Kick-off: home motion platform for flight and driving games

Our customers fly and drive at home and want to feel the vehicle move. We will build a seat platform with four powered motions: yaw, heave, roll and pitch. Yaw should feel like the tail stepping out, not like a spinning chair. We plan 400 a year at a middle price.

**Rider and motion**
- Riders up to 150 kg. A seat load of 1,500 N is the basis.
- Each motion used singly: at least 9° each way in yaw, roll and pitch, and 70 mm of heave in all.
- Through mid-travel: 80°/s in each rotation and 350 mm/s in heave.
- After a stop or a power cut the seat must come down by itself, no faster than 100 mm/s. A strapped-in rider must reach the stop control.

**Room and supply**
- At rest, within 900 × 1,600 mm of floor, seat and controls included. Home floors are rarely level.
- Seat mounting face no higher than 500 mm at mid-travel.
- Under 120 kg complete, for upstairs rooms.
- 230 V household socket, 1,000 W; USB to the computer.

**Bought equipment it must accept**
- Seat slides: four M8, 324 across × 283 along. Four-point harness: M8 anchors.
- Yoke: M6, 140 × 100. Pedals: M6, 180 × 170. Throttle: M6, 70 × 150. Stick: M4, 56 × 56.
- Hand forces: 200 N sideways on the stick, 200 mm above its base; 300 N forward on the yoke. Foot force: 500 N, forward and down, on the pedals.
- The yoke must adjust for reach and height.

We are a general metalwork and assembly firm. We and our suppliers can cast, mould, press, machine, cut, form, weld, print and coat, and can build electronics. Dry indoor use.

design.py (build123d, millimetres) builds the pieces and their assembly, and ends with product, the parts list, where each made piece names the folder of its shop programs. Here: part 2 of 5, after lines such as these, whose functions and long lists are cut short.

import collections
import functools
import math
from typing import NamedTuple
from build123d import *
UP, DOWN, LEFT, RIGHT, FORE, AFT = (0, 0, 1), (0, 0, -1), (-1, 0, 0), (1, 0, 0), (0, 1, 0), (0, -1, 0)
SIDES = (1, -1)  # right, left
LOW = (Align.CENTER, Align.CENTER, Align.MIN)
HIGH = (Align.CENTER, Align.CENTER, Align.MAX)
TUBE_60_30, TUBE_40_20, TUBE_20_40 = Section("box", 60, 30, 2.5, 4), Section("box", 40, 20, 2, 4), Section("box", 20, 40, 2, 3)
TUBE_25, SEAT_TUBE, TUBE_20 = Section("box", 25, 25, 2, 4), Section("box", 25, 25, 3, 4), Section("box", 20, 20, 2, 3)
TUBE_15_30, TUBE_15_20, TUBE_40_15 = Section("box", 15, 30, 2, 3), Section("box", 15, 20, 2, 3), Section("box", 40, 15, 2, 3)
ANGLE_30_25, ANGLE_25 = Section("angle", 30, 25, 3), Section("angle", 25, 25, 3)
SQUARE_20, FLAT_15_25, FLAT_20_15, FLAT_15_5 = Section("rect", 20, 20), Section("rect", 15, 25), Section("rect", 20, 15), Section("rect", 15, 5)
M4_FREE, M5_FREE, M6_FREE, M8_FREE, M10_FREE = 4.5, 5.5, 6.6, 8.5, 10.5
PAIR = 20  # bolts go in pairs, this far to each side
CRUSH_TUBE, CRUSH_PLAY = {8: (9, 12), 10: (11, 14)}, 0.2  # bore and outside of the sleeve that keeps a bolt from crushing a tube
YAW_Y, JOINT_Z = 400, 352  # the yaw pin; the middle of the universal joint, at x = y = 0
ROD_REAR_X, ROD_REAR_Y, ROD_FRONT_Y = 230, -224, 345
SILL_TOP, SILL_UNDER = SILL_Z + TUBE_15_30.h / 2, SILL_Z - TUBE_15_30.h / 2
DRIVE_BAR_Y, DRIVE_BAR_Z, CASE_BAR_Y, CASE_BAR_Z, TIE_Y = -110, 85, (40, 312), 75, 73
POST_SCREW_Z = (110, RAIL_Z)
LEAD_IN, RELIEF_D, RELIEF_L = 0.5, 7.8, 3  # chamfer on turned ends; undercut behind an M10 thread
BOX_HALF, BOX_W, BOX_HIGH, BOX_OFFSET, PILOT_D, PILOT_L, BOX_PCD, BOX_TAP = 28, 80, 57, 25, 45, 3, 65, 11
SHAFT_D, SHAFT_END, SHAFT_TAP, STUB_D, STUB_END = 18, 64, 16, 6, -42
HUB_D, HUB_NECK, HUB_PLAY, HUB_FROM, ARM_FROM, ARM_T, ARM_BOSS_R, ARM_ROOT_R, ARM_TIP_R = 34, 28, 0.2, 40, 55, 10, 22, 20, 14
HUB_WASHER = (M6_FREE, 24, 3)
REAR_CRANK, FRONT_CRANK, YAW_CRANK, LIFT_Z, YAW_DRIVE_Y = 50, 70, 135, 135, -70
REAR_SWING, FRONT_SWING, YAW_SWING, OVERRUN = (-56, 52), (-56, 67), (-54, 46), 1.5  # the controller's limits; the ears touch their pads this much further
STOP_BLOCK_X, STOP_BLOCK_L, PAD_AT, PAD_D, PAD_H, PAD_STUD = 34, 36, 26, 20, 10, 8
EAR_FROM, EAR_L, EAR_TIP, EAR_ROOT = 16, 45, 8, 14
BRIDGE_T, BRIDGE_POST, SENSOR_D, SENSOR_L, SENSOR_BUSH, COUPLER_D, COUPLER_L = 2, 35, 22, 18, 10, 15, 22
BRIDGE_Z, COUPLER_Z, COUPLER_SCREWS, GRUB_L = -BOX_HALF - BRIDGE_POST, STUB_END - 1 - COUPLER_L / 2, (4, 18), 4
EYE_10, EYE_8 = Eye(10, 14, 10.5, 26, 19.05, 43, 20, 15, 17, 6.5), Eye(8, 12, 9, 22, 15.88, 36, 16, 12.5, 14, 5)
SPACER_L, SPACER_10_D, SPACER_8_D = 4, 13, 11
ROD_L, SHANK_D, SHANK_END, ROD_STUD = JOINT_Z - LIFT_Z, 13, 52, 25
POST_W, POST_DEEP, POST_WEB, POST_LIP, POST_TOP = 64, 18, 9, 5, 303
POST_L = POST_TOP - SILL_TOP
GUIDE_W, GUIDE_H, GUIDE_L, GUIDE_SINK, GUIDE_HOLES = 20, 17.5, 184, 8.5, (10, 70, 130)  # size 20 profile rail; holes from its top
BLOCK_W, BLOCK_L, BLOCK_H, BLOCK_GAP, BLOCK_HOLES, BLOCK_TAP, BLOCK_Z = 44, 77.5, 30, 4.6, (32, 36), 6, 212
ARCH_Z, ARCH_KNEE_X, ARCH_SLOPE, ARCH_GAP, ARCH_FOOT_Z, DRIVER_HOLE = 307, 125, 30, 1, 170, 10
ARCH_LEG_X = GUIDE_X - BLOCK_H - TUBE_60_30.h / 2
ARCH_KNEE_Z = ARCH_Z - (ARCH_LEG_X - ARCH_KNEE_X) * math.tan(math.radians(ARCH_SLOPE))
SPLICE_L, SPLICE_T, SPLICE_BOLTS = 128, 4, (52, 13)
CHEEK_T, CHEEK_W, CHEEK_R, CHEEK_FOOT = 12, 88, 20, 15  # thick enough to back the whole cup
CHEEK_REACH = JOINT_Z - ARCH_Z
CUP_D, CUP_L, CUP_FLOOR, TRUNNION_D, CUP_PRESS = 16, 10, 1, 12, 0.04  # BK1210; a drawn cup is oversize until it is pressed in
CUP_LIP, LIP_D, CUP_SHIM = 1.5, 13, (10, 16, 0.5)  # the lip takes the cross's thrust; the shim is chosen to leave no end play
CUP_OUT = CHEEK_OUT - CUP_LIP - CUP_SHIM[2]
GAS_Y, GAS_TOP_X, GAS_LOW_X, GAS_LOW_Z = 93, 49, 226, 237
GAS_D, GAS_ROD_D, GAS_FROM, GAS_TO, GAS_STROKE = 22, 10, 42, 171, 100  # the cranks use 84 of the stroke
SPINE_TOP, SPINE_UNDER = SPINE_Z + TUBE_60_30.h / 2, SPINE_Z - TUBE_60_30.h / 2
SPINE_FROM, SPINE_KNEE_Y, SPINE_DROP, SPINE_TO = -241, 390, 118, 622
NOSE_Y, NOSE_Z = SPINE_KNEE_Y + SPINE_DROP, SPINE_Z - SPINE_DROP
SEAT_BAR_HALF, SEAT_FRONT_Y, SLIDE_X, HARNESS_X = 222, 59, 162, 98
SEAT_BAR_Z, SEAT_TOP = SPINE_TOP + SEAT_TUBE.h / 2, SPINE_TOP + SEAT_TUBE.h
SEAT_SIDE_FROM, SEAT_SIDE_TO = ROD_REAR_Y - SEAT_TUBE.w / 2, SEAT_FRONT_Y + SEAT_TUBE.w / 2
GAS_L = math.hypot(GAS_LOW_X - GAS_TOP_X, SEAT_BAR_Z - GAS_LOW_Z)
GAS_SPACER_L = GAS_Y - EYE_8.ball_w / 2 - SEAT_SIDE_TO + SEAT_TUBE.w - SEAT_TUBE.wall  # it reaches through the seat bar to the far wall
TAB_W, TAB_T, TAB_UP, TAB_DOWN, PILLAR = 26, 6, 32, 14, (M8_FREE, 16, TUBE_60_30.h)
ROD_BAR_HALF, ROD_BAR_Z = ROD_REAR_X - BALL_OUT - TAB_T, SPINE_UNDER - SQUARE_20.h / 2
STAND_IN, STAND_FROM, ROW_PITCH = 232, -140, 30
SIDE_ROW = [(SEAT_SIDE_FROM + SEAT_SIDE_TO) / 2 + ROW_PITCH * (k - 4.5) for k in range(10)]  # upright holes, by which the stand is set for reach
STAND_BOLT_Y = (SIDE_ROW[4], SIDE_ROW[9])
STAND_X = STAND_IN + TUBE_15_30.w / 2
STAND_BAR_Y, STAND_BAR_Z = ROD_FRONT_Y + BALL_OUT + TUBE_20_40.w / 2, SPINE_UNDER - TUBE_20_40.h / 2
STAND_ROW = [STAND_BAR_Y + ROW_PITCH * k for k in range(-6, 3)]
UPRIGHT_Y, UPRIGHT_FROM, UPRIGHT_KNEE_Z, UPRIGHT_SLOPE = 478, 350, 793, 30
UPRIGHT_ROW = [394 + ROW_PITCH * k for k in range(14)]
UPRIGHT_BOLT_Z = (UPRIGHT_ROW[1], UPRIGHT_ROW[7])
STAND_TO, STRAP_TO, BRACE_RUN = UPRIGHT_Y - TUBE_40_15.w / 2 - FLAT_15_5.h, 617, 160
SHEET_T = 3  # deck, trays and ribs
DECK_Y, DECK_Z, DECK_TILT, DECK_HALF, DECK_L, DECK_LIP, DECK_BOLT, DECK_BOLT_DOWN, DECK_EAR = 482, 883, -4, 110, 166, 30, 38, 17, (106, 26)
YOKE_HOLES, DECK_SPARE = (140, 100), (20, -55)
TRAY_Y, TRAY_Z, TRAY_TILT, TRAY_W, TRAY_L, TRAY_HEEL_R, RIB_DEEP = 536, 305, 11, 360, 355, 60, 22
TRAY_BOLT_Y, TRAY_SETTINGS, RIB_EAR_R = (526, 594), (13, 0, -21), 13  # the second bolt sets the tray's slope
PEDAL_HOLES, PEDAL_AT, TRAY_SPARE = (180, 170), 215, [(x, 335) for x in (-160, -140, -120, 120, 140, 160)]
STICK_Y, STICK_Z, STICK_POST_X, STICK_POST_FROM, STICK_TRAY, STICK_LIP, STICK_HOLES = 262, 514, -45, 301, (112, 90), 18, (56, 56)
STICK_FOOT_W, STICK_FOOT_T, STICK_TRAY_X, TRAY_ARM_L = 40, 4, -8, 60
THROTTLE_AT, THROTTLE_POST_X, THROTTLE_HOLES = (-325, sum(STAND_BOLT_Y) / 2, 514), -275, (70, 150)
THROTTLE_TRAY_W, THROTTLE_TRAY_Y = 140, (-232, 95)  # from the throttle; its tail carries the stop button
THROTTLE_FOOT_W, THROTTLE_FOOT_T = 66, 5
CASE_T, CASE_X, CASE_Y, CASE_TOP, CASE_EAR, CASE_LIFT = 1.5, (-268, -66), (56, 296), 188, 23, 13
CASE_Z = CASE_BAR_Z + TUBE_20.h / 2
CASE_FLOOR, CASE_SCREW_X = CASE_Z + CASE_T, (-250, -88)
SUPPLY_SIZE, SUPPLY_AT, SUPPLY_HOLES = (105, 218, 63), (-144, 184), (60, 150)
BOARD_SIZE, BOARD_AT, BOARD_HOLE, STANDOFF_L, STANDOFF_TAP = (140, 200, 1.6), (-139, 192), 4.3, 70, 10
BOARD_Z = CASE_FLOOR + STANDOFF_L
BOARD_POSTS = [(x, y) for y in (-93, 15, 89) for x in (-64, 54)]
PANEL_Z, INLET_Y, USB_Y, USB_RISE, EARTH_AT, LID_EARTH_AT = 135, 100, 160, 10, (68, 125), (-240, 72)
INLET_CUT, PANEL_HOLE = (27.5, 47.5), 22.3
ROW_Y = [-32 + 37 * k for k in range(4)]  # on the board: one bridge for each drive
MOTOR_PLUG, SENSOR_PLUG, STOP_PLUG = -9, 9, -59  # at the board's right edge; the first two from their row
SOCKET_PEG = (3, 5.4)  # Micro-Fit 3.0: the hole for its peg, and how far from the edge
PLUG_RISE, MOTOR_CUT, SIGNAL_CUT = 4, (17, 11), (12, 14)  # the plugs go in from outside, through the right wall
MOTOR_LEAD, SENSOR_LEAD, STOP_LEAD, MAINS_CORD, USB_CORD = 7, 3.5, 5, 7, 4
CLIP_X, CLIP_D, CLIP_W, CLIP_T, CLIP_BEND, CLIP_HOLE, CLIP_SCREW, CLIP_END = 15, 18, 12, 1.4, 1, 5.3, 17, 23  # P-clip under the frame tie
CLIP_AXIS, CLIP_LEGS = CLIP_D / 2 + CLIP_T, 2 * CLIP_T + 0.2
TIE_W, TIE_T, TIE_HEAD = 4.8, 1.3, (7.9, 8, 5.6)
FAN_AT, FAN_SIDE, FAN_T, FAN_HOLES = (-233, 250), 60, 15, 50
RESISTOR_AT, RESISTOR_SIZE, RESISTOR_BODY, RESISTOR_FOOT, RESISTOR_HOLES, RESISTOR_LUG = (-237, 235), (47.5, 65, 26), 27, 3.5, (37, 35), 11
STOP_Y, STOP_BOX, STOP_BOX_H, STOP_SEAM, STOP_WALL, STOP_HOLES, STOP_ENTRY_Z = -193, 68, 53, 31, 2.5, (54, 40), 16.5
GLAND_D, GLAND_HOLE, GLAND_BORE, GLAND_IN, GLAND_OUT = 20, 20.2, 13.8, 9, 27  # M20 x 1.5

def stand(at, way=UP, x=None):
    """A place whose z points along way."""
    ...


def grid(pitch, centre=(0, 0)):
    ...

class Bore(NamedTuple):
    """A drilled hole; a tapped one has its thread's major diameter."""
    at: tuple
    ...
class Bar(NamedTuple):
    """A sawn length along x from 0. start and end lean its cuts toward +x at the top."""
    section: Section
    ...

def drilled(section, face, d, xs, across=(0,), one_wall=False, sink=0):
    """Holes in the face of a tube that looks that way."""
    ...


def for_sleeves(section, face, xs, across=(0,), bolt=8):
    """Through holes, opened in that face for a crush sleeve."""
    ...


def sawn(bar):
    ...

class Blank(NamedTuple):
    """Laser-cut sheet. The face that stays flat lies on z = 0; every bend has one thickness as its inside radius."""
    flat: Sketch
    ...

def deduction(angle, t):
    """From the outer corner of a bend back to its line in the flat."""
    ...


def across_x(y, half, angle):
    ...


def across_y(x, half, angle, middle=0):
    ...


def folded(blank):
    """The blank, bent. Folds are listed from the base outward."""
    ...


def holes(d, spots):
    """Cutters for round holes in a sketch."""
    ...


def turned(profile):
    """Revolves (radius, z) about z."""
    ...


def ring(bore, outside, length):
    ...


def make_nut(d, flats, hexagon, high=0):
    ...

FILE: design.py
def crank_blank(radius, swing):
    """An ear meets a rubber pad on the crank stop just beyond each end of the swing."""
    face = FLAT_20_15.w / 2 + PAD_H
    ear = [(0, 0), (EAR_FROM, 0), (EAR_FROM, face), (EAR_L, face), (EAR_L, face + EAR_TIP), (EAR_TIP, face + EAR_ROOT), (-EAR_ROOT, EAR_ROOT)]
    lean = math.asin((ARM_ROOT_R - ARM_TIP_R) / radius)
    flank = [(-r * math.sin(lean) - x, r * math.cos(lean)) for r, x in ((ARM_ROOT_R, 0), (ARM_TIP_R, radius))]
    with BuildSketch() as flat:
        Circle(ARM_BOSS_R)
        with Locations((-radius, 0)):
            Circle(ARM_TIP_R)
        Polygon(*flank, *[(x, -y) for x, y in flank[::-1]], align=None)
        for side, limit in zip(SIDES, swing):
            with Locations(Rot(0, 0, side * OVERRUN - limit)):
                Polygon(*[(x, side * y) for x, y in ear[::side]], align=None)
        Circle((HUB_NECK + HUB_PLAY / 2) / 2, mode=Mode.SUBTRACT)
    return Blank(flat.sketch, ARM_T, bores=[Bore((-radius, 0, ARM_T), DOWN, 10, ARM_T, True)], base=(-radius / 2, 0))


def make_rear_crank():
    return folded(crank_blank(REAR_CRANK, REAR_SWING))


def make_front_crank():
    return folded(crank_blank(FRONT_CRANK, FRONT_SWING))


def make_yaw_crank():
    return folded(crank_blank(YAW_CRANK, YAW_SWING))


def bridge_blank():
    with BuildSketch() as flat:
        SlotCenterToCenter(BOX_PCD, 20)
        add(holes(M6_FREE, [(side * BOX_PCD / 2, 0) for side in SIDES]) + holes(SENSOR_BUSH + 0.2, [(0, 0)]), mode=Mode.SUBTRACT)
    return Blank(flat.sketch, BRIDGE_T, base=(15, 0))


def make_hub_washer():
    return ring(*HUB_WASHER)


def make_bridge_post():
    return ring(6.4, 12, BRIDGE_POST)


def make_sensor_bridge():
    return folded(bridge_blank())


def make_sensor():
    """Its face on z = 0, its threaded bush toward +z, its plug at the back."""
    with BuildPart() as sensor:
        add(turned([(0, -SENSOR_L), (SENSOR_D / 2 - 1, -SENSOR_L), (SENSOR_D / 2, 1 - SENSOR_L), (SENSOR_D / 2, 0), (SENSOR_BUSH / 2, 0), (SENSOR_BUSH / 2, 7.5),
                    (3.03, 7.5), (3.03, -4), (7.1, -4), (7.1, -7.2), (0, -7.2)]))
        with Locations((0, 0, -SENSOR_L)):
            Box(10, 8, 5, align=HIGH)
    return sensor.part


def make_sensor_shaft():
    return turned([(0, -7.1), (7, -7.1), (7, -4.1), (3, -4.1), (3, 21), (0, 21)])


def make_coupler():
    """Beam coupler, 6 to 6, with a set screw for each shaft."""
    with BuildPart() as coupler:
        add(ring(STUB_D, COUPLER_D, COUPLER_L))
        with Locations(*[(0, 0, COUPLER_L / 2 + k * 2) for k in (-1, 0, 1)]):
            add(ring(COUPLER_D - 4, COUPLER_D + 1, 0.6), mode=Mode.SUBTRACT)
        with Locations(*[stand((0, 0, z), RIGHT) for z in COUPLER_SCREWS]):
            Cylinder(1.5, COUPLER_D, align=LOW, mode=Mode.SUBTRACT)
    return coupler.part


def make_push_rod():
    """An M10 stud with an undercut at each end."""
    shoulder, r = ROD_L / 2 - SHANK_END, SHANK_D / 2
    tip = shoulder + ROD_STUD
    half = [(r, shoulder - LEAD_IN), (r - LEAD_IN, shoulder), (RELIEF_D / 2, shoulder), (RELIEF_D / 2, shoulder + RELIEF_L), (5, shoulder + RELIEF_L), (5, tip - 1), (4, tip), (0, tip)]
    return turned([*[(x, -z) for x, z in half[::-1]], *half])


EYE_SPACER, LUG_SPACER, GAS_SPACER = (10.2, SPACER_10_D, SPACER_L), (8.2, SPACER_8_D, SPACER_L), (8.2, CRUSH_TUBE[8][1], GAS_SPACER_L)


def make_eye_spacer():
    return ring(*EYE_SPACER)


def make_lug_spacer():
    return ring(*LUG_SPACER)


def make_gas_spacer():
    return ring(*GAS_SPACER)


# ---------------------------------------------------------------- Heave guides, arch and universal joint


def post_taps():
    """Along the post from its foot: the rail's screws, then those of the frame."""
    return [(5, POST_L - down) for down in GUIDE_HOLES] + [(8, z - SILL_TOP) for z in POST_SCREW_Z]


def make_post():
    """Along x, its back on z = 0."""
    with BuildPart() as post:
        Box(POST_L, POST_W, POST_DEEP, align=(Align.MIN, Align.CENTER, Align.MIN))
        with Locations((0, 0, POST_WEB)):
            Box(POST_L, POST_W - 2 * POST_LIP, POST_DEEP, align=(Align.MIN, Align.CENTER, Align.MIN), mode=Mode.SUBTRACT)
        for d, x in post_taps():
            with Locations((x, 0, POST_WEB)):
                Hole(d / 2)
    return post.part


def guide_section(play):
    w, waist, h = GUIDE_W / 2 + play, 7.3 + play, GUIDE_H
    half = [(w, -play), (w, 0.45 * h), (waist, 0.58 * h), (waist, 0.68 * h), (w, 0.8 * h), (w, 0.95 * h + play), (w - 0.05 * h, h + play)]
    return Plane.YZ * Face(Wire.make_polygon([*half, *[(-y, z) for y, z in half[::-1]]]))


def make_guide_rail():
    """Along -x from its top."""
    with BuildPart() as rail:
        extrude(guide_section(0), amount=GUIDE_L, dir=LEFT)
        with Locations(*[(-down, 0, GUIDE_H) for down in GUIDE_HOLES]):
            CounterBoreHole(3, 4.75, GUIDE_SINK)
    return rail.part


def make_carriage():
    with BuildPart() as block:
        with Locations((0, 0, BLOCK_GAP)):
            Box(50.5, BLOCK_W, BLOCK_H - BLOCK_GAP, align=LOW)
            Box(BLOCK_L, BLOCK_W - 1.5, BLOCK_H - BLOCK_GAP - 1.3, align=LOW)
        extrude(guide_section(0.06), amount=BLOCK_L, both=True, mode=Mode.SUBTRACT)
        with Locations(*[(x, y, BLOCK_H) for y, x in grid(BLOCK_HOLES)]):
            Hole(2.5, BLOCK_TAP)
    return block.part


ARCH_TOP = Bar(TUBE_60_30, ARCH_KNEE_X - ARCH_GAP, 0, ARCH_SLOPE / 2, [
    *for_sleeves(TUBE_60_30, AFT, [PAIR - ARCH_GAP]),
    *for_sleeves(TUBE_60_30, UP, [SPLICE_BOLTS[0] - ARCH_GAP], [side * SPLICE_BOLTS[1] for side in SIDES])])
ARCH_HAUNCH = Bar(TUBE_60_30, (ARCH_LEG_X - ARCH_KNEE_X) / math.cos(math.radians(ARCH_SLOPE)), -ARCH_SLOPE / 2, (90 - ARCH_SLOPE) / 2)
ARCH_LEG = Bar(TUBE_60_30, ARCH_KNEE_Z - ARCH_FOOT_Z, -(90 - ARCH_SLOPE) / 2, 0, [
    b for y, z in grid(BLOCK_HOLES, (0, BLOCK_Z)) for face, d in ((UP, M5_FREE), (DOWN, DRIVER_HOLE))
    for b in drilled(TUBE_60_30, face, d, [ARCH_KNEE_Z - z], [y], one_wall=True)])


def make_arch_top():
    return sawn(ARCH_TOP)


def make_arch_haunch():
    return sawn(ARCH_HAUNCH)


def make_arch_leg():
    return sawn(ARCH_LEG)


def splice_blank():
    with BuildSketch() as flat:
        RectangleRounded(SPLICE_L, TUBE_60_30.w - 2, 4)
        add(holes(CRUSH_TUBE[8][0], grid([2 * v for v in SPLICE_BOLTS])), mode=Mode.SUBTRACT)
    return Blank(flat.sketch, SPLICE_T)


def make_arch_splice():
    return folded(splice_blank())


def cheek_blank():
    """The cup's lip at the origin; the bolts lie toward -y."""
    foot, shoulder = -CHEEK_REACH - CHEEK_FOOT, -CHEEK_REACH + 12
    with BuildSketch() as flat:
        Polygon((-CHEEK_W / 2, foot), (CHEEK_W / 2, foot), (CHEEK_W / 2, shoulder), (CHEEK_R + 7, shoulder + 5), (CHEEK_R, 0), (-CHEEK_R, 0),
                (-CHEEK_R - 7, shoulder + 5), (-CHEEK_W / 2, shoulder), align=None)
        fillet(flat.vertices().filter_by(lambda v: v.Y < -1), 7)
        Circle(CHEEK_R)
        Circle(LIP_D / 2, mode=Mode.SUBTRACT)
    return Blank(flat.sketch, CHEEK_T, bores=[Bore((side * PAIR, -CHEEK_REACH, CHEEK_T), DOWN, M8_FREE, CHEEK_T) for side in SIDES], base=(0, -CHEEK_REACH))


def make_cheek():
    """The cup's seat is bored from the inner face, z = 0."""
    r, floor = CUP_D / 2, CHEEK_T - CUP_LIP
    with BuildPart() as cheek:
        add(folded(cheek_blank()))
        add(turned([(0, 0), (r + LEAD_IN, 0), (r, LEAD_IN), (r, floor), (0, floor)]), mode=Mode.SUBTRACT)
    return cheek.part


def make_cup_shim():
    bore, outside, thick = CUP_SHIM
    return ring(bore, outside - 0.1, thick)


def make_needle_cup():
    """Stands on its closed end; cup and needles as one."""
    r, bore = (CUP_D + CUP_PRESS) / 2, TRUNNION_D / 2 + 0.02
    return turned([(0, 0.4), (3, 0.4), (3.4, 0), (r - 0.4, 0), (r, 0.4), (r, CUP_L - 0.4), (r - 0.4, CUP_L), (bore, CUP_L), (bore, CUP_FLOOR), (0, CUP_FLOOR)])


def make_cross():
    r, end, root = TRUNNION_D / 2, CUP_OUT - CUP_FLOOR - 0.03, CUP_OUT - CUP_L - 0.5
    half = [(0, end), (r - LEAD_IN, end), (r, end - LEAD_IN), (r, root), (9, root), (9, 16), (10, 13)]
    arm = turned([*[(x, -z) for x, z in half], *half[::-1]])
    with BuildPart() as cross:
        Cylinder(16, 22)
        chamfer(cross.edges().filter_by(GeomType.CIRCLE), 0.8)
        add([stand((0, 0, 0), way) * arm for way in (RIGHT, FORE)])
    return cross.part


def make_gas_tube():
    """Along z from the middle of its upper eye."""
    r, stud_from = GAS_D / 2, EYE_8.reach - 12
    return turned([(0, stud_from), (4, stud_from), (4, EYE_8.reach), (6, EYE_8.reach), (6, GAS_FROM), (r - 3, GAS_FROM), (r, GAS_FROM + 3), (r, GAS_TO - 14), (r - 0.8, GAS_TO - 13), (r, GAS_TO - 12),
                   (r, GAS_TO - 2), (r - 2, GAS_TO), (GAS_ROD_D / 2 + 0.05, GAS_TO), (GAS_ROD_D / 2 + 0.05, GAS_TO - 10), (r - 1.5, GAS_TO - 10), (r - 1.5, GAS_FROM + 4), (0, GAS_FROM + 4)])


def make_gas_rod():
    """Along z from the middle of its lower eye, with its piston."""
    r, stud_from, shoulder, piston = GAS_ROD_D / 2, EYE_8.reach - 12, EYE_8.reach, GAS_L - GAS_TO + 10 + GAS_STROKE / 2 + 2
    return turned([(0, stud_from), (4, stud_from), (4, shoulder), (r, shoulder), (r, piston), (GAS_D / 2 - 1.55, piston), (GAS_D / 2 - 1.55, piston + 8), (0, piston + 8)])


# ---------------------------------------------------------------- Top frame

BOTH = [side * PAIR for side in SIDES]
SPINE_BOLT_Y = (ROD_REAR_Y, SEAT_FRONT_Y, STICK_Y, STAND_BAR_Y)
SPINE = Bar(TUBE_60_30, SPINE_KNEE_Y - SPINE_FROM, 0, 22.5, [
    *for_sleeves(TUBE_60_30, UP, [y - SPINE_FROM for y in SPINE_BOLT_Y], BOTH), *for_sleeves(TUBE_60_30, AFT, [y - SPINE_FROM for y in BOTH])])
SPINE_CRANK = Bar(TUBE_60_30, SPINE_DROP * math.sqrt(2), -22.5, -22.5)
SPINE_NOSE = Bar(TUBE_60_30, SPINE_TO - NOSE_Y, 22.5, 0, for_sleeves(TUBE_60_30, AFT, [y - NOSE_Y for y in TRAY_BOLT_Y]))


def about(middle, *xs):
    return [middle + side * x for x in xs for side in SIDES]


REAR_SEAT_BOLTS, FRONT_SEAT_BOLTS = (PAIR, HARNESS_X, SLIDE_X), (PAIR, SLIDE_X)
REAR_SEAT_BAR = Bar(SEAT_TUBE, 2 * SEAT_BAR_HALF, bores=for_sleeves(SEAT_TUBE, UP, about(SEAT_BAR_HALF, *REAR_SEAT_BOLTS)))
FRONT_SEAT_BAR = Bar(SEAT_TUBE, 2 * SEAT_BAR_HALF, bores=[*for_sleeves(SEAT_TUBE, UP, about(SEAT_BAR_HALF, *FRONT_SEAT_BOLTS)),
                                                         *for_sleeves(SEAT_TUBE, FORE, about(SEAT_BAR_HALF, GAS_TOP_X))])
SEAT_SIDE = Bar(ANGLE_30_25, SEAT_SIDE_TO - SEAT_SIDE_FROM, bores=[
    Bore((y - SEAT_SIDE_FROM, STAND_X - SEAT_BAR_HALF, 0), UP, M8_FREE, ANGLE_30_25.wall) for y in SIDE_ROW])
ROD_BAR = Bar(SQUARE_20, 2 * ROD_BAR_HALF, bores=drilled(SQUARE_20, UP, M8_FREE, about(ROD_BAR_HALF, PAIR, SLIDE_X)))
STAND_BAR_HALF = STAND_IN - ANGLE_25.wall
STAND_BAR = Bar(TUBE_20_40, 2 * STAND_BAR_HALF, bores=[*for_sleeves(TUBE_20_40, UP, about(STAND_BAR_HALF, PAIR)),
                                                      *for_sleeves(TUBE_20_40, FORE, [STAND_BAR_HALF], [JOINT_Z - STAND_BAR_Z], bolt=10)])
HANGER_L, HANGER_HOLE = TUBE_20_40.h + TUBE_60_30.h, TUBE_20_40.w / 2 + ANGLE_25.wall
RIGHT_HANGER = Bar(ANGLE_25, HANGER_L, bores=[Bore((HANGER_L - TUBE_60_30.h / 2, 0, HANGER_HOLE), FORE, M8_FREE, ANGLE_25.wall)])
LEFT_HANGER = Bar(ANGLE_25, HANGER_L, bores=[Bore((HANGER_L - TUBE_60_30.h / 2, HANGER_HOLE, 0), UP, M8_FREE, ANGLE_25.wall)])
STAND_RAIL = Bar(TUBE_15_30, STAND_TO - STAND_FROM, bores=[*drilled(TUBE_15_30, UP, M8_FREE, [y - STAND_FROM for y in SIDE_ROW if y > STAND_FROM]),
                                                          *drilled(TUBE_15_30, AFT, M8_FREE, [y - STAND_FROM for y in STAND_ROW if y != STAND_BAR_Y]),
                                                          *for_sleeves(TUBE_15_30, AFT, [STAND_BAR_Y - STAND_FROM])])
STAND_STRAP = Bar(FLAT_15_5, STRAP_TO - SPINE_UNDER, bores=drilled(FLAT_15_5, UP, M8_FREE, [z - SPINE_UNDER for z in UPRIGHT_BOLT_Z]))
STAND_BRACE = Bar(TUBE_15_20, BRACE_RUN * math.sqrt(2), -45, 45)
UPRIGHT = Bar(TUBE_40_15, UPRIGHT_KNEE_Z - UPRIGHT_FROM, 0, (90 - UPRIGHT_SLOPE) / 2, drilled(TUBE_40_15, AFT, M8_FREE, [z - UPRIGHT_FROM for z in UPRIGHT_ROW]))
UPRIGHT_HEAD = Bar(TUBE_40_15, (STAND_X - DECK_HALF - SHEET_T) / math.cos(math.radians(UPRIGHT_SLOPE)), -(90 - UPRIGHT_SLOPE) / 2, UPRIGHT_SLOPE)
STICK_POST = Bar(TUBE_25, STICK_Z - SHEET_T - STICK_POST_FROM)
THROTTLE_FOOT_Z = SPINE_TOP + ANGLE_30_25.wall
THROTTLE_POST = Bar(TUBE_25, THROTTLE_AT[2] - THROTTLE_FOOT_Z - THROTTLE_FOOT_T - SHEET_T)
TRAY_ARM = Bar(TUBE_20, TRAY_ARM_L)  # under the trays of stick and throttle


def make_spine():
    return sawn(SPINE)


def make_spine_crank():
    return sawn(SPINE_CRANK)


def make_spine_nose():
    return sawn(SPINE_NOSE)


def make_rear_seat_bar():
    return sawn(REAR_SEAT_BAR)


def make_front_seat_bar():
    return sawn(FRONT_SEAT_BAR)


def make_seat_side():
    return sawn(SEAT_SIDE)


def make_rod_bar():
    return sawn(ROD_BAR)


def make_stand_bar():
    return sawn(STAND_BAR)


def make_right_hanger():
    return sawn(RIGHT_HANGER)


def make_left_hanger():
    return sawn(LEFT_HANGER)


def make_stand_rail():
    return sawn(STAND_RAIL)


def make_stand_strap():
    return sawn(STAND_STRAP)


def make_stand_brace():
    return sawn(STAND_BRACE)


def make_upright():
    return sawn(UPRIGHT)


def make_upright_head():
    return sawn(UPRIGHT_HEAD)


def make_stick_post():
    return sawn(STICK_POST)


def make_throttle_post():
    return sawn(THROTTLE_POST)


def make_tray_arm():
    return sawn(TRAY_ARM)


def rod_tab_blank():
    with BuildSketch() as flat:
        with Locations((0, (TAB_UP - TAB_DOWN) / 2)):
            RectangleRounded(TAB_W, TAB_UP + TAB_DOWN, 2)
        Circle(M10_FREE / 2, mode=Mode.SUBTRACT)
    return Blank(flat.sketch, TAB_T, base=(0, 20))


def make_rod_tab():
    return folded(rod_tab_blank())


def make_pillar():
    return ring(*PILLAR)


def deck_ear_blank():
    with BuildSketch() as flat:
        RectangleRounded(*DECK_EAR, 3)
        add(holes(M8_FREE, [(side * DECK_BOLT, 0) for side in SIDES]), mode=Mode.SUBTRACT)
    return Blank(flat.sketch, SHEET_T)


def make_deck_ear():
    return folded(deck_ear_blank())


def deck_blank():
    back = deduction(90, SHEET_T)
    x, y = DECK_HALF - back, DECK_L / 2 - back
    ends, sides = DECK_HALF - 2 * SHEET_T - 1, DECK_L / 2 - 2 * SHEET_T - 1
    with BuildSketch() as flat:
        RectangleRounded(2 * (x - back + DECK_LIP), 2 * sides, 2)
        RectangleRounded(2 * ends, 2 * (y - back + DECK_LIP), 2)
        add(holes(M8_FREE, grid((2 * (x - back + DECK_BOLT_DOWN), 2 * DECK_BOLT))), mode=Mode.SUBTRACT)
        add(holes(M6_FREE, grid(YOKE_HOLES) + [(side * DECK_SPARE[0], DECK_SPARE[1]) for side in SIDES]), mode=Mode.SUBTRACT)
    return Blank(flat.sketch, SHEET_T, [across_y(side * x, sides, -90) for side in SIDES] + [across_x(side * y, ends, -90) for side in SIDES])


def make_deck():
    return folded(deck_blank())


def pedal_tray_blank():
    with BuildSketch() as flat:
        Rectangle(TRAY_W, TRAY_L, align=(Align.CENTER, Align.MIN))
        fillet(flat.vertices().group_by(Axis.Y)[0], TRAY_HEEL_R)
        fillet(flat.vertices().group_by(Axis.Y)[-1], 5)
        add(holes(M6_FREE, grid(PEDAL_HOLES, (0, PEDAL_AT)) + TRAY_SPARE), mode=Mode.SUBTRACT)
    return Blank(flat.sketch, SHEET_T, base=(0, 50))


def make_pedal_tray():
    return folded(pedal_tray_blank())


TRAY_PLACE = Pos(0, TRAY_Y, TRAY_Z) * Rot(TRAY_TILT, 0, 0)


def tray_rib_blank():
    """About the rear bolt."""
    def under(along, down):
        spot = (TRAY_PLACE * Pos(0, along, -SHEET_T - down)).position
        return spot.Y - TRAY_BOLT_Y[0], spot.Z - NOSE_Z

    reach = TRAY_BOLT_Y[1] - TRAY_BOLT_Y[0]
    settings = [(reach * math.cos(math.radians(a)), reach * math.sin(math.radians(a))) for a in TRAY_SETTINGS]
    ear_x, ear_y = settings[-1][0] + 2, settings[-1][1] - RIB_EAR_R
    with BuildSketch() as flat:
        Polygon((-RIB_EAR_R, -RIB_EAR_R), (ear_x - RIB_EAR_R - 2, -RIB_EAR_R), (ear_x - RIB_EAR_R - 2, ear_y), (ear_x + RIB_EAR_R, ear_y), under(78, RIB_DEEP),
                under(TRAY_L - 1, RIB_DEEP), under(TRAY_L - 1, 0), under(-23, 0), align=None)
        fillet(flat.vertices().group_by(Axis.Y)[0], RIB_EAR_R - 2)
        fillet(flat.vertices().filter_by(lambda v: v.X < 0 or v.X > TRAY_L - 20), 4)
        add(holes(M8_FREE, [(0, 0), *settings]), mode=Mode.SUBTRACT)
    return Blank(flat.sketch, SHEET_T, base=(30, 0))


def make_tray_rib():
    return folded(tray_rib_blank())


def stick_foot_blank():
    edge = STICK_POST_X + TUBE_25.w / 2
    with BuildSketch() as flat:
        RectangleRounded(-2 * edge, STICK_FOOT_W, 2)
        add(holes(M8_FREE, [(x, 0) for x in BOTH]), mode=Mode.SUBTRACT)
    return Blank(flat.sketch, STICK_FOOT_T)


def make_stick_foot():
    return folded(stick_foot_blank())


def stick_tray_blank():
    back = deduction(90, SHEET_T)
    line = STICK_TRAY[0] / 2 - back
    with BuildSketch() as flat:
        RectangleRounded(2 * (line - back + STICK_LIP), STICK_TRAY[1], 2)
        add(holes(M4_FREE, grid(STICK_HOLES, (-STICK_TRAY_X, 0))), mode=Mode.SUBTRACT)
    return Blank(flat.sketch, SHEET_T, [across_y(side * line, STICK_TRAY[1] / 2, -90) for side in SIDES])


def make_stick_tray():
    return folded(stick_tray_blank())


THROTTLE_FOOT_X = -SEAT_BAR_HALF - ANGLE_30_25.wall - 2 - THROTTLE_FOOT_W / 2


def throttle_foot_blank():
    with BuildSketch() as flat:
        RectangleRounded(THROTTLE_FOOT_W, STAND_BOLT_Y[1] - STAND_BOLT_Y[0] + 26, 6)
        add(holes(M8_FREE, [(-STAND_X - THROTTLE_FOOT_X, y - THROTTLE_AT[1]) for y in STAND_BOLT_Y]), mode=Mode.SUBTRACT)
    return Blank(flat.sketch, THROTTLE_FOOT_T)


def make_throttle_foot():
    return folded(throttle_foot_blank())


def throttle_tray_blank():
    back, long, middle = deduction(90, SHEET_T), THROTTLE_TRAY_Y[1] - THROTTLE_TRAY_Y[0], sum(THROTTLE_TRAY_Y) / 2
    line = THROTTLE_TRAY_W / 2 - back
    with BuildSketch() as flat:
        with Locations((0, middle)):
            RectangleRounded(2 * (line - back + STICK_LIP), long, 5)
        add(holes(M6_FREE, grid(THROTTLE_HOLES)) + holes(M4_FREE, grid(STOP_HOLES, (0, STOP_Y))[::3]), mode=Mode.SUBTRACT)
    return Blank(flat.sketch, SHEET_T, [across_y(side * line, long / 2, -90, middle) for side in SIDES])


def make_throttle_tray():
    return folded(throttle_tray_blank())


# ---------------------------------------------------------------- Control unit

CASE_MID = (sum(CASE_X) / 2, sum(CASE_Y) / 2)
CASE_HALF = ((CASE_X[1] - CASE_X[0]) / 2, (CASE_Y[1] - CASE_Y[0]) / 2)

def in_case(spots):
    return [(x - CASE_MID[0], y - CASE_MID[1]) for x, y in spots]


def case_blank():
    """Floor, a wall for mains and USB on the left, and one for the plugs of drives and stop button on the right."""
    back = deduction(90, CASE_T)
    line, wall = CASE_HALF[0] - back, CASE_HALF[1] - 2 * CASE_T - 0.5

    def on_wall(side, y, z):
        return side * (line - back + z - CASE_Z), y - CASE_MID[1]

    with BuildSketch() as flat:
        RectangleRounded(2 * on_wall(1, 0, CASE_TOP - CASE_T - 0.3)[0], 2 * wall, 2)
        RectangleRounded(2 * (CASE_HALF[0] - 2 * CASE_T - 2), 2 * (CASE_HALF[1] + CASE_EAR), 2)
        with Locations(on_wall(-1, INLET_Y, PANEL_Z)):
            RectangleRounded(*INLET_CUT[::-1], 1.5, mode=Mode.SUBTRACT)
        for cut, spots in ((MOTOR_CUT, [y + MOTOR_PLUG for y in ROW_Y]), (SIGNAL_CUT, [STOP_PLUG, *[y + SENSOR_PLUG for y in ROW_Y]])):
            with Locations(*[on_wall(1, BOARD_AT[1] + y, BOARD_Z + BOARD_SIZE[2] + cut[1] / 2 - CASE_T) for y in spots]):
                RectangleRounded(*cut[::-1], 1, mode=Mode.SUBTRACT)
        posts = [(BOARD_AT[0] + x, BOARD_AT[1] + y) for x, y in BOARD_POSTS]
        add([*holes(PANEL_HOLE, [on_wall(-1, USB_Y, PANEL_Z + USB_RISE)]),
             *holes(M4_FREE, [on_wall(-1, *EARTH_AT), *in_case(grid(SUPPLY_HOLES, SUPPLY_AT) + grid(RESISTOR_HOLES, RESISTOR_AT) + posts)]),
             *holes(M5_FREE, in_case([(x, y) for x in CASE_SCREW_X for y in CASE_BAR_Y]))], mode=Mode.SUBTRACT)
    return Blank(flat.sketch, CASE_T, [across_y(side * line, wall, 90) for side in SIDES])


def make_case():
    return folded(case_blank())


def case_lid_blank():
    """A hat section whose brims lie on the case's floor."""
    back, high, half = deduction(90, CASE_T), CASE_TOP - CASE_FLOOR, CASE_HALF[0] - 2 * CASE_T - 2
    top = CASE_HALF[1] - back
    brim = top + high - 2 * back
    corner = brim - back + CASE_T
    fan = in_case([FAN_AT])[0]
    with BuildSketch() as flat:
        RectangleRounded(2 * half, 2 * (corner + CASE_EAR), 2)
        Rectangle(2 * CASE_HALF[0], 2 * (CASE_HALF[1] - 2 * CASE_T - 2))
        with BuildSketch(mode=Mode.SUBTRACT):
            with Locations(fan):  # fan grille
                for r in (28, 20, 12):
                    Circle(r)
                    Circle(r - 5, mode=Mode.SUBTRACT)
                Rectangle(FAN_SIDE, 3, mode=Mode.SUBTRACT)
                Rectangle(3, FAN_SIDE, mode=Mode.SUBTRACT)
        with Locations(*[(x, side * (top + brim) / 2) for x in range(-80, 81, 16) for side in SIDES]):  # vents
            SlotOverall(60, 4, rotation=90, mode=Mode.SUBTRACT)
        add(holes(M4_FREE, grid((FAN_HOLES, FAN_HOLES), fan) + in_case([LID_EARTH_AT])), mode=Mode.SUBTRACT)
        add(holes(M5_FREE, [(x - CASE_MID[0], side * (corner + CASE_Y[0] - CASE_BAR_Y[0])) for x in CASE_SCREW_X for side in SIDES]), mode=Mode.SUBTRACT)
    return Blank(flat.sketch, CASE_T, [across_x(side * y, half, angle) for y, angle in ((top, -90), (brim, 90)) for side in SIDES])


def make_case_lid():
    return folded(case_lid_blank())


def make_board():
    with BuildPart() as board:
        with BuildSketch():
            Rectangle(*BOARD_SIZE[:2])
            pegs = [(BOARD_SIZE[0] / 2 - SOCKET_PEG[1], y) for y in (STOP_PLUG, *[row + SENSOR_PLUG for row in ROW_Y])]
            add(holes(BOARD_HOLE, BOARD_POSTS) + holes(SOCKET_PEG[0], pegs), mode=Mode.SUBTRACT)
        extrude(amount=BOARD_SIZE[2])
    return board.part


def make_standoff():
    with BuildPart() as standoff:
        with BuildSketch():
            RegularPolygon(3.5, 6, major_radius=False)
        extrude(amount=STANDOFF_L)
        with Locations((0, 0, STANDOFF_TAP / 2), (0, 0, STANDOFF_L - STANDOFF_TAP / 2)):
            Cylinder(2, STANDOFF_TAP, mode=Mode.SUBTRACT)
    return standoff.part


def make_brake_resistor():
    """In a finned aluminium housing, with a lug at each end."""
    wide, long, high = RESISTOR_SIZE
    with BuildPart() as resistor:
        Box(wide, long, RESISTOR_FOOT, align=LOW)
        Box(RESISTOR_BODY, long, high, align=LOW)
        with Locations(*[(x, 0, high) for x in range(-10, 11, 4)]):
            Box(2, long, 5, mode=Mode.SUBTRACT)
        with Locations((0, 0, high / 2)):
            Box(4, long + 2 * RESISTOR_LUG, 1.5)
        with Locations(*[(x, y, RESISTOR_FOOT) for x, y in grid(RESISTOR_HOLES)]):
            Hole(M4_FREE / 2)
    return resistor.part


SUPPLY_TERMINALS = dict(zip(("minus", "plus", "earth", "neutral", "live"), (36, 18, -12, -24, -36)))  # x of each, at the rear end
SUPPLY_STEP, SUPPLY_TERMINAL_Z = 18, 32


def make_supply():
    w, long, high = SUPPLY_SIZE
    with BuildPart() as supply:
        with Locations((0, SUPPLY_STEP / 2)):
            Box(w, long - SUPPLY_STEP, high, align=LOW)
        Box(w - 8, long, SUPPLY_TERMINAL_Z - 3, align=LOW)
        with Locations(*[(x, (SUPPLY_STEP - long) / 2, 0) for x in SUPPLY_TERMINALS.values()]):
            Cylinder(4, SUPPLY_TERMINAL_Z, align=LOW)
        with Locations((0, SUPPLY_STEP / 2, high)):
            with GridLocations(40, 12, 2, 13):
                Box(30, 5, 2, mode=Mode.SUBTRACT)
        with Locations(*[(x, y, 0) for x, y in grid(SUPPLY_HOLES)]):
            Cylinder(2, 5, align=LOW, mode=Mode.SUBTRACT)
    return supply.part


def make_inlet():
    """IEC 60320 C14 with fuse drawer and switch; the flange's back on z = 0."""
    w, h = INLET_CUT
    with BuildPart() as inlet:
        Box(w + 3.5, h + 4, 3, align=LOW)
        with BuildSketch():
            RectangleRounded(w - 0.2, h - 0.2, 2)
        extrude(amount=-24)
        with BuildSketch(Plane.XY.offset(3)):
            with Locations((0, -13.5)):
                Polygon((-12.3, -8.3), (12.3, -8.3), (12.3, 3.3), (7.3, 8.3), (-7.3, 8.3), (-12.3, 3.3), align=None)
        extrude(amount=-16.5, mode=Mode.SUBTRACT)
        with Locations((-7, -15.5, -14), (7, -15.5, -14), (0, -11.5, -14)):
            Box(2, 4, 15.5, align=LOW)
        with Locations((0, 14, 3)):
            Box(18, 12, 6)
        with Locations((0, 0.3, 3)):
            Box(24, 8, 2)
        with Locations((0, -13.5, -24), (-7, 14, -24), (7, 14, -24)):
            Box(0.8, 4.8, 16)
        for side in SIDES:  # snaps
            with BuildSketch(Plane.XZ):
                Polygon(*[(side * x, z) for x, z in ((w / 2 - 0.5, -CASE_T - 0.1), (w / 2 + 0.5, -CASE_T - 0.1), (w / 2 - 0.5, -CASE_T - 7))][::side], align=None)
            extrude(amount=4, both=True)
    return inlet.part


def stop_shell(high):
    """One half of the box, open at its top."""
    with BuildPart() as shell:
        with BuildSketch():
            RectangleRounded(STOP_BOX, STOP_BOX, 5)
        extrude(amount=high)
        offset(amount=-STOP_WALL, openings=shell.faces().sort_by(Axis.Z)[-1])
    return shell.part


def make_stop_box():
    """Its entry toward +x is knocked out."""
    with BuildPart() as box:
        add(stop_shell(STOP_SEAM))
        with Locations(*grid(STOP_HOLES)):
            Cylinder(M4_FREE / 2, STOP_WALL, align=LOW, mode=Mode.SUBTRACT)
        with Locations(stand((0, 0, STOP_ENTRY_Z), RIGHT)):
            Cylinder(GLAND_HOLE / 2, STOP_BOX, align=LOW, mode=Mode.SUBTRACT)
    return box.part


def make_stop_box_lid():
    """Its outside on z = 0."""
    with BuildPart() as lid:
        add(stop_shell(STOP_BOX_H - STOP_SEAM))
        fillet(lid.faces().sort_by(Axis.Z)[0].edges(), 2)
        Hole(PANEL_HOLE / 2)
        with GridLocations(STOP_BOX - 13, STOP_BOX - 13, 2, 2):  # its own sunk screws
            Cylinder(3, 3, mode=Mode.SUBTRACT)
    return lid.part


def make_stop_body():
    """22 mm mushroom button; the panel's outside on z = 0."""
    return turned([(0, -13), (11, -13), (11, 0), (14.75, 0), (14.75, 11), (9.1, 11), (9.1, -1), (0, -1)])


def make_stop_head():
    return turned([(0, 10), (9, 10), (9, 20), (20, 20), (20, 30), (17, 36), (10, 39), (0, 39)])


def make_stop_contact():
    with BuildPart() as contact:
        with Locations((0, 0, -13)):
            Box(29.5, 29.5, 6, align=HIGH)
            with Locations((0, 0, -6)):
                Box(10, 38, 28, align=HIGH)
    return contact.part


def make_panel_ring():
    return ring(22, 29, 6)


def make_usb_socket():
    with BuildPart() as socket:
        add(turned([(0, -26), (9, -26), (9, -13), (11, -13), (11, 0), (14, 0), (14, 3), (0, 3)]))
        with Locations((0, 0, 3)):
            Box(8.5, 7.8, 18, mode=Mode.SUBTRACT)  # USB type B
    return socket.part


def make_gland():
    """With its dome nut; the wall's outside on z = 0."""
    r, bore = GLAND_D / 2, GLAND_BORE / 2
    with BuildPart() as gland:
        add(turned([(bore, -GLAND_IN), (r, -GLAND_IN), (r, 0), (10.6, 0), (10.6, 17), (12, 17), (12, 19), (10.8, 24), (7.7, GLAND_OUT), (bore, GLAND_OUT)]))
        add([Pos(0, 0, z) * make_nut(GLAND_D, 25, high) for z, high in ((0, 6.5), (7.5, 9.5))])
    return gland.part


def make_gland_seal():
    return ring(STOP_LEAD, GLAND_BORE, 18.5)


def cable_tie(tube, *leads):
    """Round a tube that runs along x, and the leads that lie side by side on its +y face."""
    w, h, deep, span = tube.w / 2, tube.h / 2, max(leads), sum(leads) / 2
    with BuildPart() as tie:
        with BuildSketch(Plane.YZ) as band:
            Polygon((-w, -h), (w, -h), (w + deep, -span), (w + deep, span), (w, h), (-w, h), align=None)
            inside = fillet(band.vertices().group_by(Axis.X)[0], tube.r)
            offset(amount=TIE_T)
            add(inside, mode=Mode.SUBTRACT)
        extrude(amount=TIE_W / 2, both=True)
        with Locations((0, 0, h)):
            Box(*TIE_HEAD, align=LOW)
    return tie.part


def make_cord_tie():
    return cable_tie(TUBE_40_20, MAINS_CORD, USB_CORD)


def make_spine_tie():
    return cable_tie(TUBE_60_30, STOP_LEAD)


def make_seat_bar_tie():
    return cable_tie(SEAT_TUBE, STOP_LEAD)


def make_cable_clip():
    """The bundle runs along y."""
    r, bend, upper = (CLIP_D + CLIP_T) / 2, CLIP_BEND + CLIP_T / 2, CLIP_LEGS - CLIP_T / 2
    fall = math.degrees(math.asin((CLIP_AXIS - upper - bend) / (r + bend)))
    knee = (r + bend) * math.cos(math.radians(fall))
    with BuildPart() as clip:
        with BuildLine(Plane.XZ) as path:
            Line((CLIP_END, CLIP_T / 2), (0, CLIP_T / 2))
            CenterArc((0, CLIP_AXIS), r, -90, -270 - fall)
            CenterArc((knee, upper + bend), bend, 180 - fall, 90 + fall)
            Line((knee, upper), (CLIP_END, upper))
        with BuildSketch(Plane(origin=(CLIP_END, 0, CLIP_T / 2), x_dir=FORE, z_dir=LEFT)):
            Rectangle(CLIP_W, CLIP_T)
        sweep(path=path.line)
        with Locations((CLIP_SCREW, 0)):
            Cylinder(CLIP_HOLE / 2, 10, mode=Mode.SUBTRACT)
        fillet(clip.edges().filter_by(Axis.Z).group_by(Axis.X)[-1], 0.4 * CLIP_W)
    return clip.part


def make_fan():
    with BuildPart() as fan:
        with BuildSketch():
            RectangleRounded(FAN_SIDE, FAN_SIDE, 4)
            Circle(28.5, mode=Mode.SUBTRACT)
            Circle(14.5)
            add(holes(4.3, grid((FAN_HOLES, FAN_HOLES))), mode=Mode.SUBTRACT)
        extrude(amount=FAN_T)
        with Locations((0, 0, FAN_T / 2)):
            with PolarLocations(21.5, 7):
                Box(16, 14, 1, rotation=(35, 0, 0))
    return fan.part


# ---------------------------------------------------------------- Seat, harness and controls (bought)

# Backrest, level by level: height, middle of the back, then the seams (x, y) from the back round to the front, middle of the front
BACK_ROWS = [
    (474, -425, (165, -412), (190, -385), (185, -350), (120, -335), -335),
    (500, -445, (180, -430), (205, -390), (195, -335), (125, -315), -315),
    (575, -464, (192, -446), (212, -390), (198, -325), (130, -305), -305),
    (625, -473, (197, -451), (212, -320), (182, -258), (135, -315), -320),
    (675, -485, (199, -463), (209, -275), (181, -223), (135, -325), -333),
    (725, -496, (200, -478), (210, -273), (183, -221), (135, -338), -348),
    (790, -511, (201, -500), (213, -312), (188, -258), (135, -358), -368),
    (860, -525, (201, -519), (220, -384), (191, -316), (137, -380), -388),
    (935, -534, (199, -531), (230, -442), (201, -368), (142, -398), -405),
    (985, -534, (195, -528), (236, -455), (226, -405), (148, -408), -414),
    (1045, -529, (191, -513), (260, -443), (249, -392), (145, -414), -422),
    (1110, -521, (184, -502), (276, -431), (265, -379), (125, -419), -425),
    (1165, -515, (165, -503), (260, -437), (255, -387), (105, -421), -423),
    (1205, -514, (135, -507), (225, -451), (219, -400), (95, -422), -422),
    (1260, -521, (104, -516), (154, -481), (152, -427), (75, -424), -423),
    (1310, -528, (89, -523), (131, -497), (127, -442), (62, -430), -428),
    (1400, -530, (75, -527), (112, -511), (110, -459), (51, -450), -449),
    (1440, -524, (63, -521), (92, -508), (93, -464), (47, -459), -458),
    (1459, -513, (42, -511), (66, -503), (68, -468), (40, -464), -463),
    (1466, -497, (25, -496), (44, -492), (45, -473), (25, -469), -468)]
# Cushion, from the rear forward: y, middle of the underside, the seams (x, z) from below round to the top, middle of the top
CUSHION_ROWS = [
    (-405, 485, (165, 485), (190, 520), (175, 535), (130, 535), 535),
    (-370, 469, (180, 470), (208, 535), (185, 555), (130, 550), 550),
    (-280, 469, (186, 470), (215, 550), (185, 570), (135, 555), 552),
    (-180, 469, (190, 470), (222, 590), (190, 614), (138, 565), 560),
    (-80, 469, (192, 470), (230, 636), (198, 659), (142, 578), 572),
    (10, 469, (193, 470), (236, 654), (203, 672), (145, 592), 586),
    (85, 474, (193, 476), (240, 638), (207, 657), (147, 604), 600),
    (135, 480, (190, 490), (236, 602), (207, 625), (147, 606), 604),
    (168, 494, (181, 510), (218, 572), (197, 596), (140, 598), 598),
    (190, 515, (135, 525), (165, 556), (150, 575), (105, 585), 587),
    (200, 542, (70, 545), (90, 555), (80, 563), (50, 568), 569)]
BACK_SEAMS = [(575, 200), (1083, 150), (1183, 105)]  # height and half width of the seams across the back
FRONT_SEAMS = [(1016, 29), (1079, 60), (1126, 80), (1169, 80), (1204, 80)]
# Stitched lines on each side: height, and the way round the section in panels, from 0 in the middle of the back to 5 in the middle of the front
STITCHES = [
    [(1183, 0.9), (1226, 1.35), (1258, 1.97)],  # neck
    [(572, 0.83), (530, 0.81), (486, 0.79)],  # flap
    [(983, 2.03), (985, 2.5), (987, 2.97)],  # top of the bolster
    [(985, 3.05), (966, 3.6), (923, 4.25), (866, 4.42), (803, 4.33), (720, 4.1)],  # its inner pad
    [(760, 1.9), (700, 1.85), (658, 1.6)],  # its outer patch
    [(1150, 4.22), (1079, 4.56), (1012, 4.8)],  # shield
    [(1060, 3.95), (1005, 4.3), (920, 4.93)]]  # V
SEAM = 4
SLOT_CORNERS = [(108, 1206), (98, 1134), (193, 1062), (228, 1118)]  # the harness slot, halfway through the backrest
SLOT_Y, SLOT_WAY, SLOT_R, BEZEL_WALL, BEZEL_PROUD = -455, (-0.3, 1, 0.08), 15, 7, 4
RECLINER_AT, RECLINER_R, RECLINER_X = (-390, 560), 57, (-203, 232)  # its cover stands out on the right
SLIDE_LOW, SLIDE_HIGH = (-339, 71), (-364, 7)
SLIDE_LOW_H, SLIDE_TOP = 14, 472
HANDLE_D, HANDLE_Y, HANDLE_Z = 9, 135, 465.5


def even_rows(rows, count):
    """Rows at even steps, on curves that pass through the given ones and never overshoot them."""
    flat = [[v for item in row for v in (item if isinstance(item, tuple) else (item,))] for row in rows]
    steps = [math.hypot(b[0] - a[0], max(abs(v - u) for u, v in zip(a[1:], b[1:]))) for a, b in zip(flat, flat[1:])]
    rates = [[(v - u) / h for u, v in zip(a, b)] for a, b, h in zip(flat, flat[1:], steps)]
    slopes = [rates[0], *([2 * p * q / (p + q) if p * q > 0 else 0 for p, q in zip(a, b)] for a, b in zip(rates, rates[1:])), rates[-1]]
    out = []
    for i in range(count):
        s, k = i * sum(steps) / (count - 1), 0
        while k < len(steps) - 1 and s > steps[k]:
            s, k = s - steps[k], k + 1
        t, h = s / steps[k], steps[k]
        out.append([(1 + 2 * t) * (1 - t) ** 2 * a + t * (1 - t) ** 2 * h * p + t * t * (3 - 2 * t) * b + t * t * (t - 1) * h * q
                    for a, b, p, q in zip(flat[k], flat[k + 1], slopes[k], slopes[k + 1])])
    return out


def panel_edges(row, spot, grow=0):
    """One upholstered section: padded panels from seam to seam, the same on both sides."""
    half = [(0, row[1] - grow), *((row[k], row[k + 1] + grow * way) for k, way in zip((2, 4, 6, 8), (-1, -1, 1, 1))), (0, row[10] + grow)]
    ring = [spot(row[0], u, v) for u, v in half + [(-u, v) for u, v in half[-2:0:-1]]]
    edges = []
    for k, a in enumerate(ring):
        before, b, after = ring[k - 1], ring[(k + 1) % len(ring)], ring[(k + 2) % len(ring)]
        chord, handles = b - a, []
        for end, way in ((k, b - before), (k + 1, after - a)):
            crease = 0 if end % 5 == 0 else 0.42
            handles.append((way.normalized() * (1 - crease) + chord.normalized() * crease) * chord.length * 0.3)
        edges.append(Edge.make_bezier(a, a + handles[0], b - handles[1], b))
    return edges


def panels(row, spot, grow=0):
    return Wire(panel_edges(row, spot, grow))


def level(z, x, y):
    return Vector(x, y, z)


def upright(y, x, z):
    return Vector(x, y, z)


@functools.cache
def backrest(grow=0):
    return Solid.make_loft([panels(row, level, grow) for row in even_rows(BACK_ROWS, 44)])


def slot_prism(side, inset):
    with BuildSketch(Plane.XZ.offset(-SLOT_Y)) as slot:
        Polygon(*[(side * x, z) for x, z in SLOT_CORNERS[::side]], align=None)
        fillet(slot.vertices(), SLOT_R)
        if inset:
            offset(amount=-inset)
    way = Vector(side * SLOT_WAY[0], *SLOT_WAY[1:]) * 110
    return Solid.extrude(slot.sketch.face().translate(-way), 2 * way)


def back_row(z):
    return min(even_rows(BACK_ROWS, 600), key=lambda row: abs(row[0] - z))


def on_backrest(z, way, side):
    at = panel_edges(back_row(z), level)[int(way)] @ (way % 1)
    return Vector(side * at.X, at.Y, at.Z)


def stitch_cutter(line, side):
    """A V that follows the upholstery."""
    guide = Edge.make_spline([(z, 100 * way) for z, way in line])
    stations = [(at.X, at.Y / 100) for at in guide.positions([k / 7 for k in range(8)])]
    path, sections = Edge.make_spline([on_backrest(z, way, side) for z, way in stations]), []
    for z, way in stations:
        at = on_backrest(z, way, side)
        along = path.tangent_at(at)
        out = (on_backrest(z, way + 0.02, side) - on_backrest(z, way - 0.02, side)).cross(Vector(0, 0, side))
        place = Plane(at, x_dir=out - along * out.dot(along), z_dir=along)
        sections.append(place * Wire.make_polygon([(-SEAM / 2, 0), (SEAM, -SEAM), (SEAM, SEAM)]))
    return Solid.make_loft(sections)


def seam_cutter(z, half, way):
    row = back_row(z)
    section = Face(panels(row, level))
    skin = section.translate((0, way * 2 * SEAM, 0)) - section.translate((0, -way * SEAM, 0))
    skin &= Face.make_rect(2 * half, 600, Plane((0, -450, row[0])))
    return [Solid.extrude(face.translate((0, 0, -SEAM / 2)), (0, 0, SEAM)) for face in skin.faces()]


def make_seat():
    with BuildPart() as seat:
        add(backrest())
        add(Solid.make_loft([panels(row, upright) for row in even_rows(CUSHION_ROWS, 30)]))
        with BuildPart() as recliner:
            with BuildSketch(Plane.YZ.offset(RECLINER_X[0])):
                with Locations(RECLINER_AT):
                    Circle(RECLINER_R)
                with Locations((RECLINER_AT[0] + 85, RECLINER_AT[1] - 35)):
                    Circle(RECLINER_R / 2)
                add(Face(Wire.make_polygon([(RECLINER_AT[0] + u, RECLINER_AT[1] + v) for u, v in ((-4, -56), (83, -63), (104, -15), (38, 42))])))
            extrude(amount=RECLINER_X[1] - RECLINER_X[0])
            fillet(recliner.faces().filter_by(Axis.X).edges(), 9)
        split(bisect_by=Plane.XY.offset(SLIDE_TOP))
        add([slot_prism(side, -0.3) for side in SIDES], mode=Mode.SUBTRACT)
        add([cut for z, half in BACK_SEAMS for cut in seam_cutter(z, half, -1)], mode=Mode.SUBTRACT)
        add([cut for z, half in FRONT_SEAMS for cut in seam_cutter(z, half, 1)], mode=Mode.SUBTRACT)
        add([stitch_cutter(line, side) for line in STITCHES for side in SIDES], mode=Mode.SUBTRACT)
    return seat.part


def make_slot_bezel(side):
    with BuildPart() as bezel:
        add(slot_prism(side, 0))
        add(backrest(BEZEL_PROUD), mode=Mode.INTERSECT)
        add(slot_prism(side, BEZEL_WALL), mode=Mode.SUBTRACT)
    return bezel.part


def make_slide_low():
    """Along y from its rear end; tapped M8 for the seat bars."""
    long = SLIDE_LOW[1] - SLIDE_LOW[0]
    with BuildPart() as rail:
        Box(24, long, SLIDE_LOW_H, align=(Align.CENTER, Align.MIN, Align.MIN))
        with Locations((0, 0, 2)):
            Box(18, long, SLIDE_LOW_H - 4, align=(Align.CENTER, Align.MIN, Align.MIN), mode=Mode.SUBTRACT)
        with Locations(*[(0, y - SLIDE_LOW[0], 0) for y in (ROD_REAR_Y, SEAT_FRONT_Y)]):
            Box(20, 16, SLIDE_LOW_H, align=LOW)
            Cylinder(4, SLIDE_LOW_H, align=LOW, mode=Mode.SUBTRACT)
    return rail.part


def make_slide_high():
    long, high = SLIDE_HIGH[1] - SLIDE_HIGH[0], SLIDE_TOP - SEAT_TOP - SLIDE_LOW_H
    with BuildPart() as rail:
        Box(20, long, high, align=(Align.CENTER, Align.MIN, Align.MIN))
        with Locations((0, 0, 2)):
            Box(16, long, high - 4, align=(Align.CENTER, Align.MIN, Align.MIN), mode=Mode.SUBTRACT)
    return rail.part


def make_slide_handle():
    with BuildPart() as handle:
        with BuildLine() as line:
            FilletPolyline((-SLIDE_X, SLIDE_HIGH[1] - 60), (-SLIDE_X, HANDLE_Y), (SLIDE_X, HANDLE_Y), (SLIDE_X, SLIDE_HIGH[1] - 60), radius=45)
        with BuildSketch(Plane(line.line @ 0, z_dir=line.line % 0)):
            Circle(HANDLE_D / 2)
        sweep()
    return handle.part


# Straps: the middle of the webbing, and the way across it
STRAP_W, STRAP_T, ANCHOR_T, ANCHOR_L, EYE_BAR, EYE_L = 48, 2, 3, 42, 7, 16
SHOULDER_PATH = [
    ((HARNESS_X, ROD_REAR_Y - ANCHOR_L, SPINE_TOP - 1.5), (1, 0, 0)), ((95, -305, 411), (1, 0, 0)), ((84, -360, 421), (1, 0, 0)), ((71, -415, 452), (1, 0, 0)),
    ((72, -456, 510), (1, 0.05, 0)), ((85, -480, 619), (1, 0.05, 0)), ((106, -517, 791), (1, 0.05, 0)), ((126, -542, 941), (1, 0, 0)),
    ((138, -535, 1040), (1, 0.1, -0.15)), ((153, -523, 1102), (1, 0.25, -0.5)), ((157, -492, 1120), (1, 0.2, -0.72)), ((147, -445, 1116), (1, 0.2, -0.72)),
    ((139, -402, 1121), (1, 0.25, -0.7)), ((136, -382, 1092), (1, 0.3, -0.3)), ((118, -366, 975), (1, 0.15, -0.1)), ((84, -320, 793), (1, 0.05, -0.2)),
    ((54, -283, 698), (1, 0, -0.35))]
LAP_PATH = [
    ((HARNESS_X, ROD_REAR_Y - ANCHOR_L, SEAT_TOP + 1.5), (1, 0, 0)), ((101, -320, 442), (1, 0, 0)), ((116, -390, 452), (1, 0.1, 0.1)), ((150, -433, 474), (0.6, 0.7, -0.75)),
    ((195, -431, 484), (0, 0.4, -1)), ((231, -394, 491), (-0.25, 0.4, -1)), ((239, -340, 523), (0, 0.55, -1)), ((236, -275, 567), (0, 0.7, -1)),
    ((227, -228, 601), (0.1, 1, -0.55)), ((192, -209, 620), (0, 1, 0.2)), ((125, -226, 612), (0, 1, -0.3)), ((70, -244, 621), (0, 0.6, -0.8))]
LAP_TAIL = [((HARNESS_X, ROD_REAR_Y - ANCHOR_L, SEAT_TOP - 0.8), (1, 0, 0)), ((108, -315, 434), (1, 0.1, -0.1)), ((128, -364, 424), (1, 0.25, -0.5))]
ADJUSTERS = (5, 15)  # stations of the shoulder strap
SPARE_END = (22, 45, 25)  # below the front adjuster: how far, how long, and how steeply it stands off
BUCKLE_AT, BUCKLE_D, BUCKLE_TILT = (0, -258, 638), 70, 25


def strap_stations(path, side):
    run = [0]
    for a, b in zip(path, path[1:]):
        run.append(run[-1] + math.dist(a[0], b[0]))
    points = [Vector(side * x, y, z) for (x, y, z), way in path]
    ends = {"parameters": run, "tangents": [Vector(AFT), (points[-1] - points[-2]).normalized()], "scale": False}
    centre = Edge.make_spline(points, **ends)
    edge = Edge.make_spline([point + Vector(side * a, b, c).normalized() * 10 for point, (at, (a, b, c)) in zip(points, path)], **ends)

    def station(s):
        here, there = (Vector(curve.geom_adaptor().Value(s)) for curve in (centre, edge))
        along = Vector(centre.geom_adaptor().DN(s, 1)).normalized()
        wide = there - here
        return Plane(here, x_dir=wide - along * wide.dot(along), z_dir=along)

    return run, station


def strap_ends(path, side):
    """z points away from the webbing."""
    run, station = strap_stations(path, side)
    return Location(station(0)) * Rot(180, 0, 0), Location(station(run[-1]))


def block(wide, thick, start, end):
    return Solid.make_box(wide, thick, end - start, Plane((-wide / 2, -thick / 2, start)))
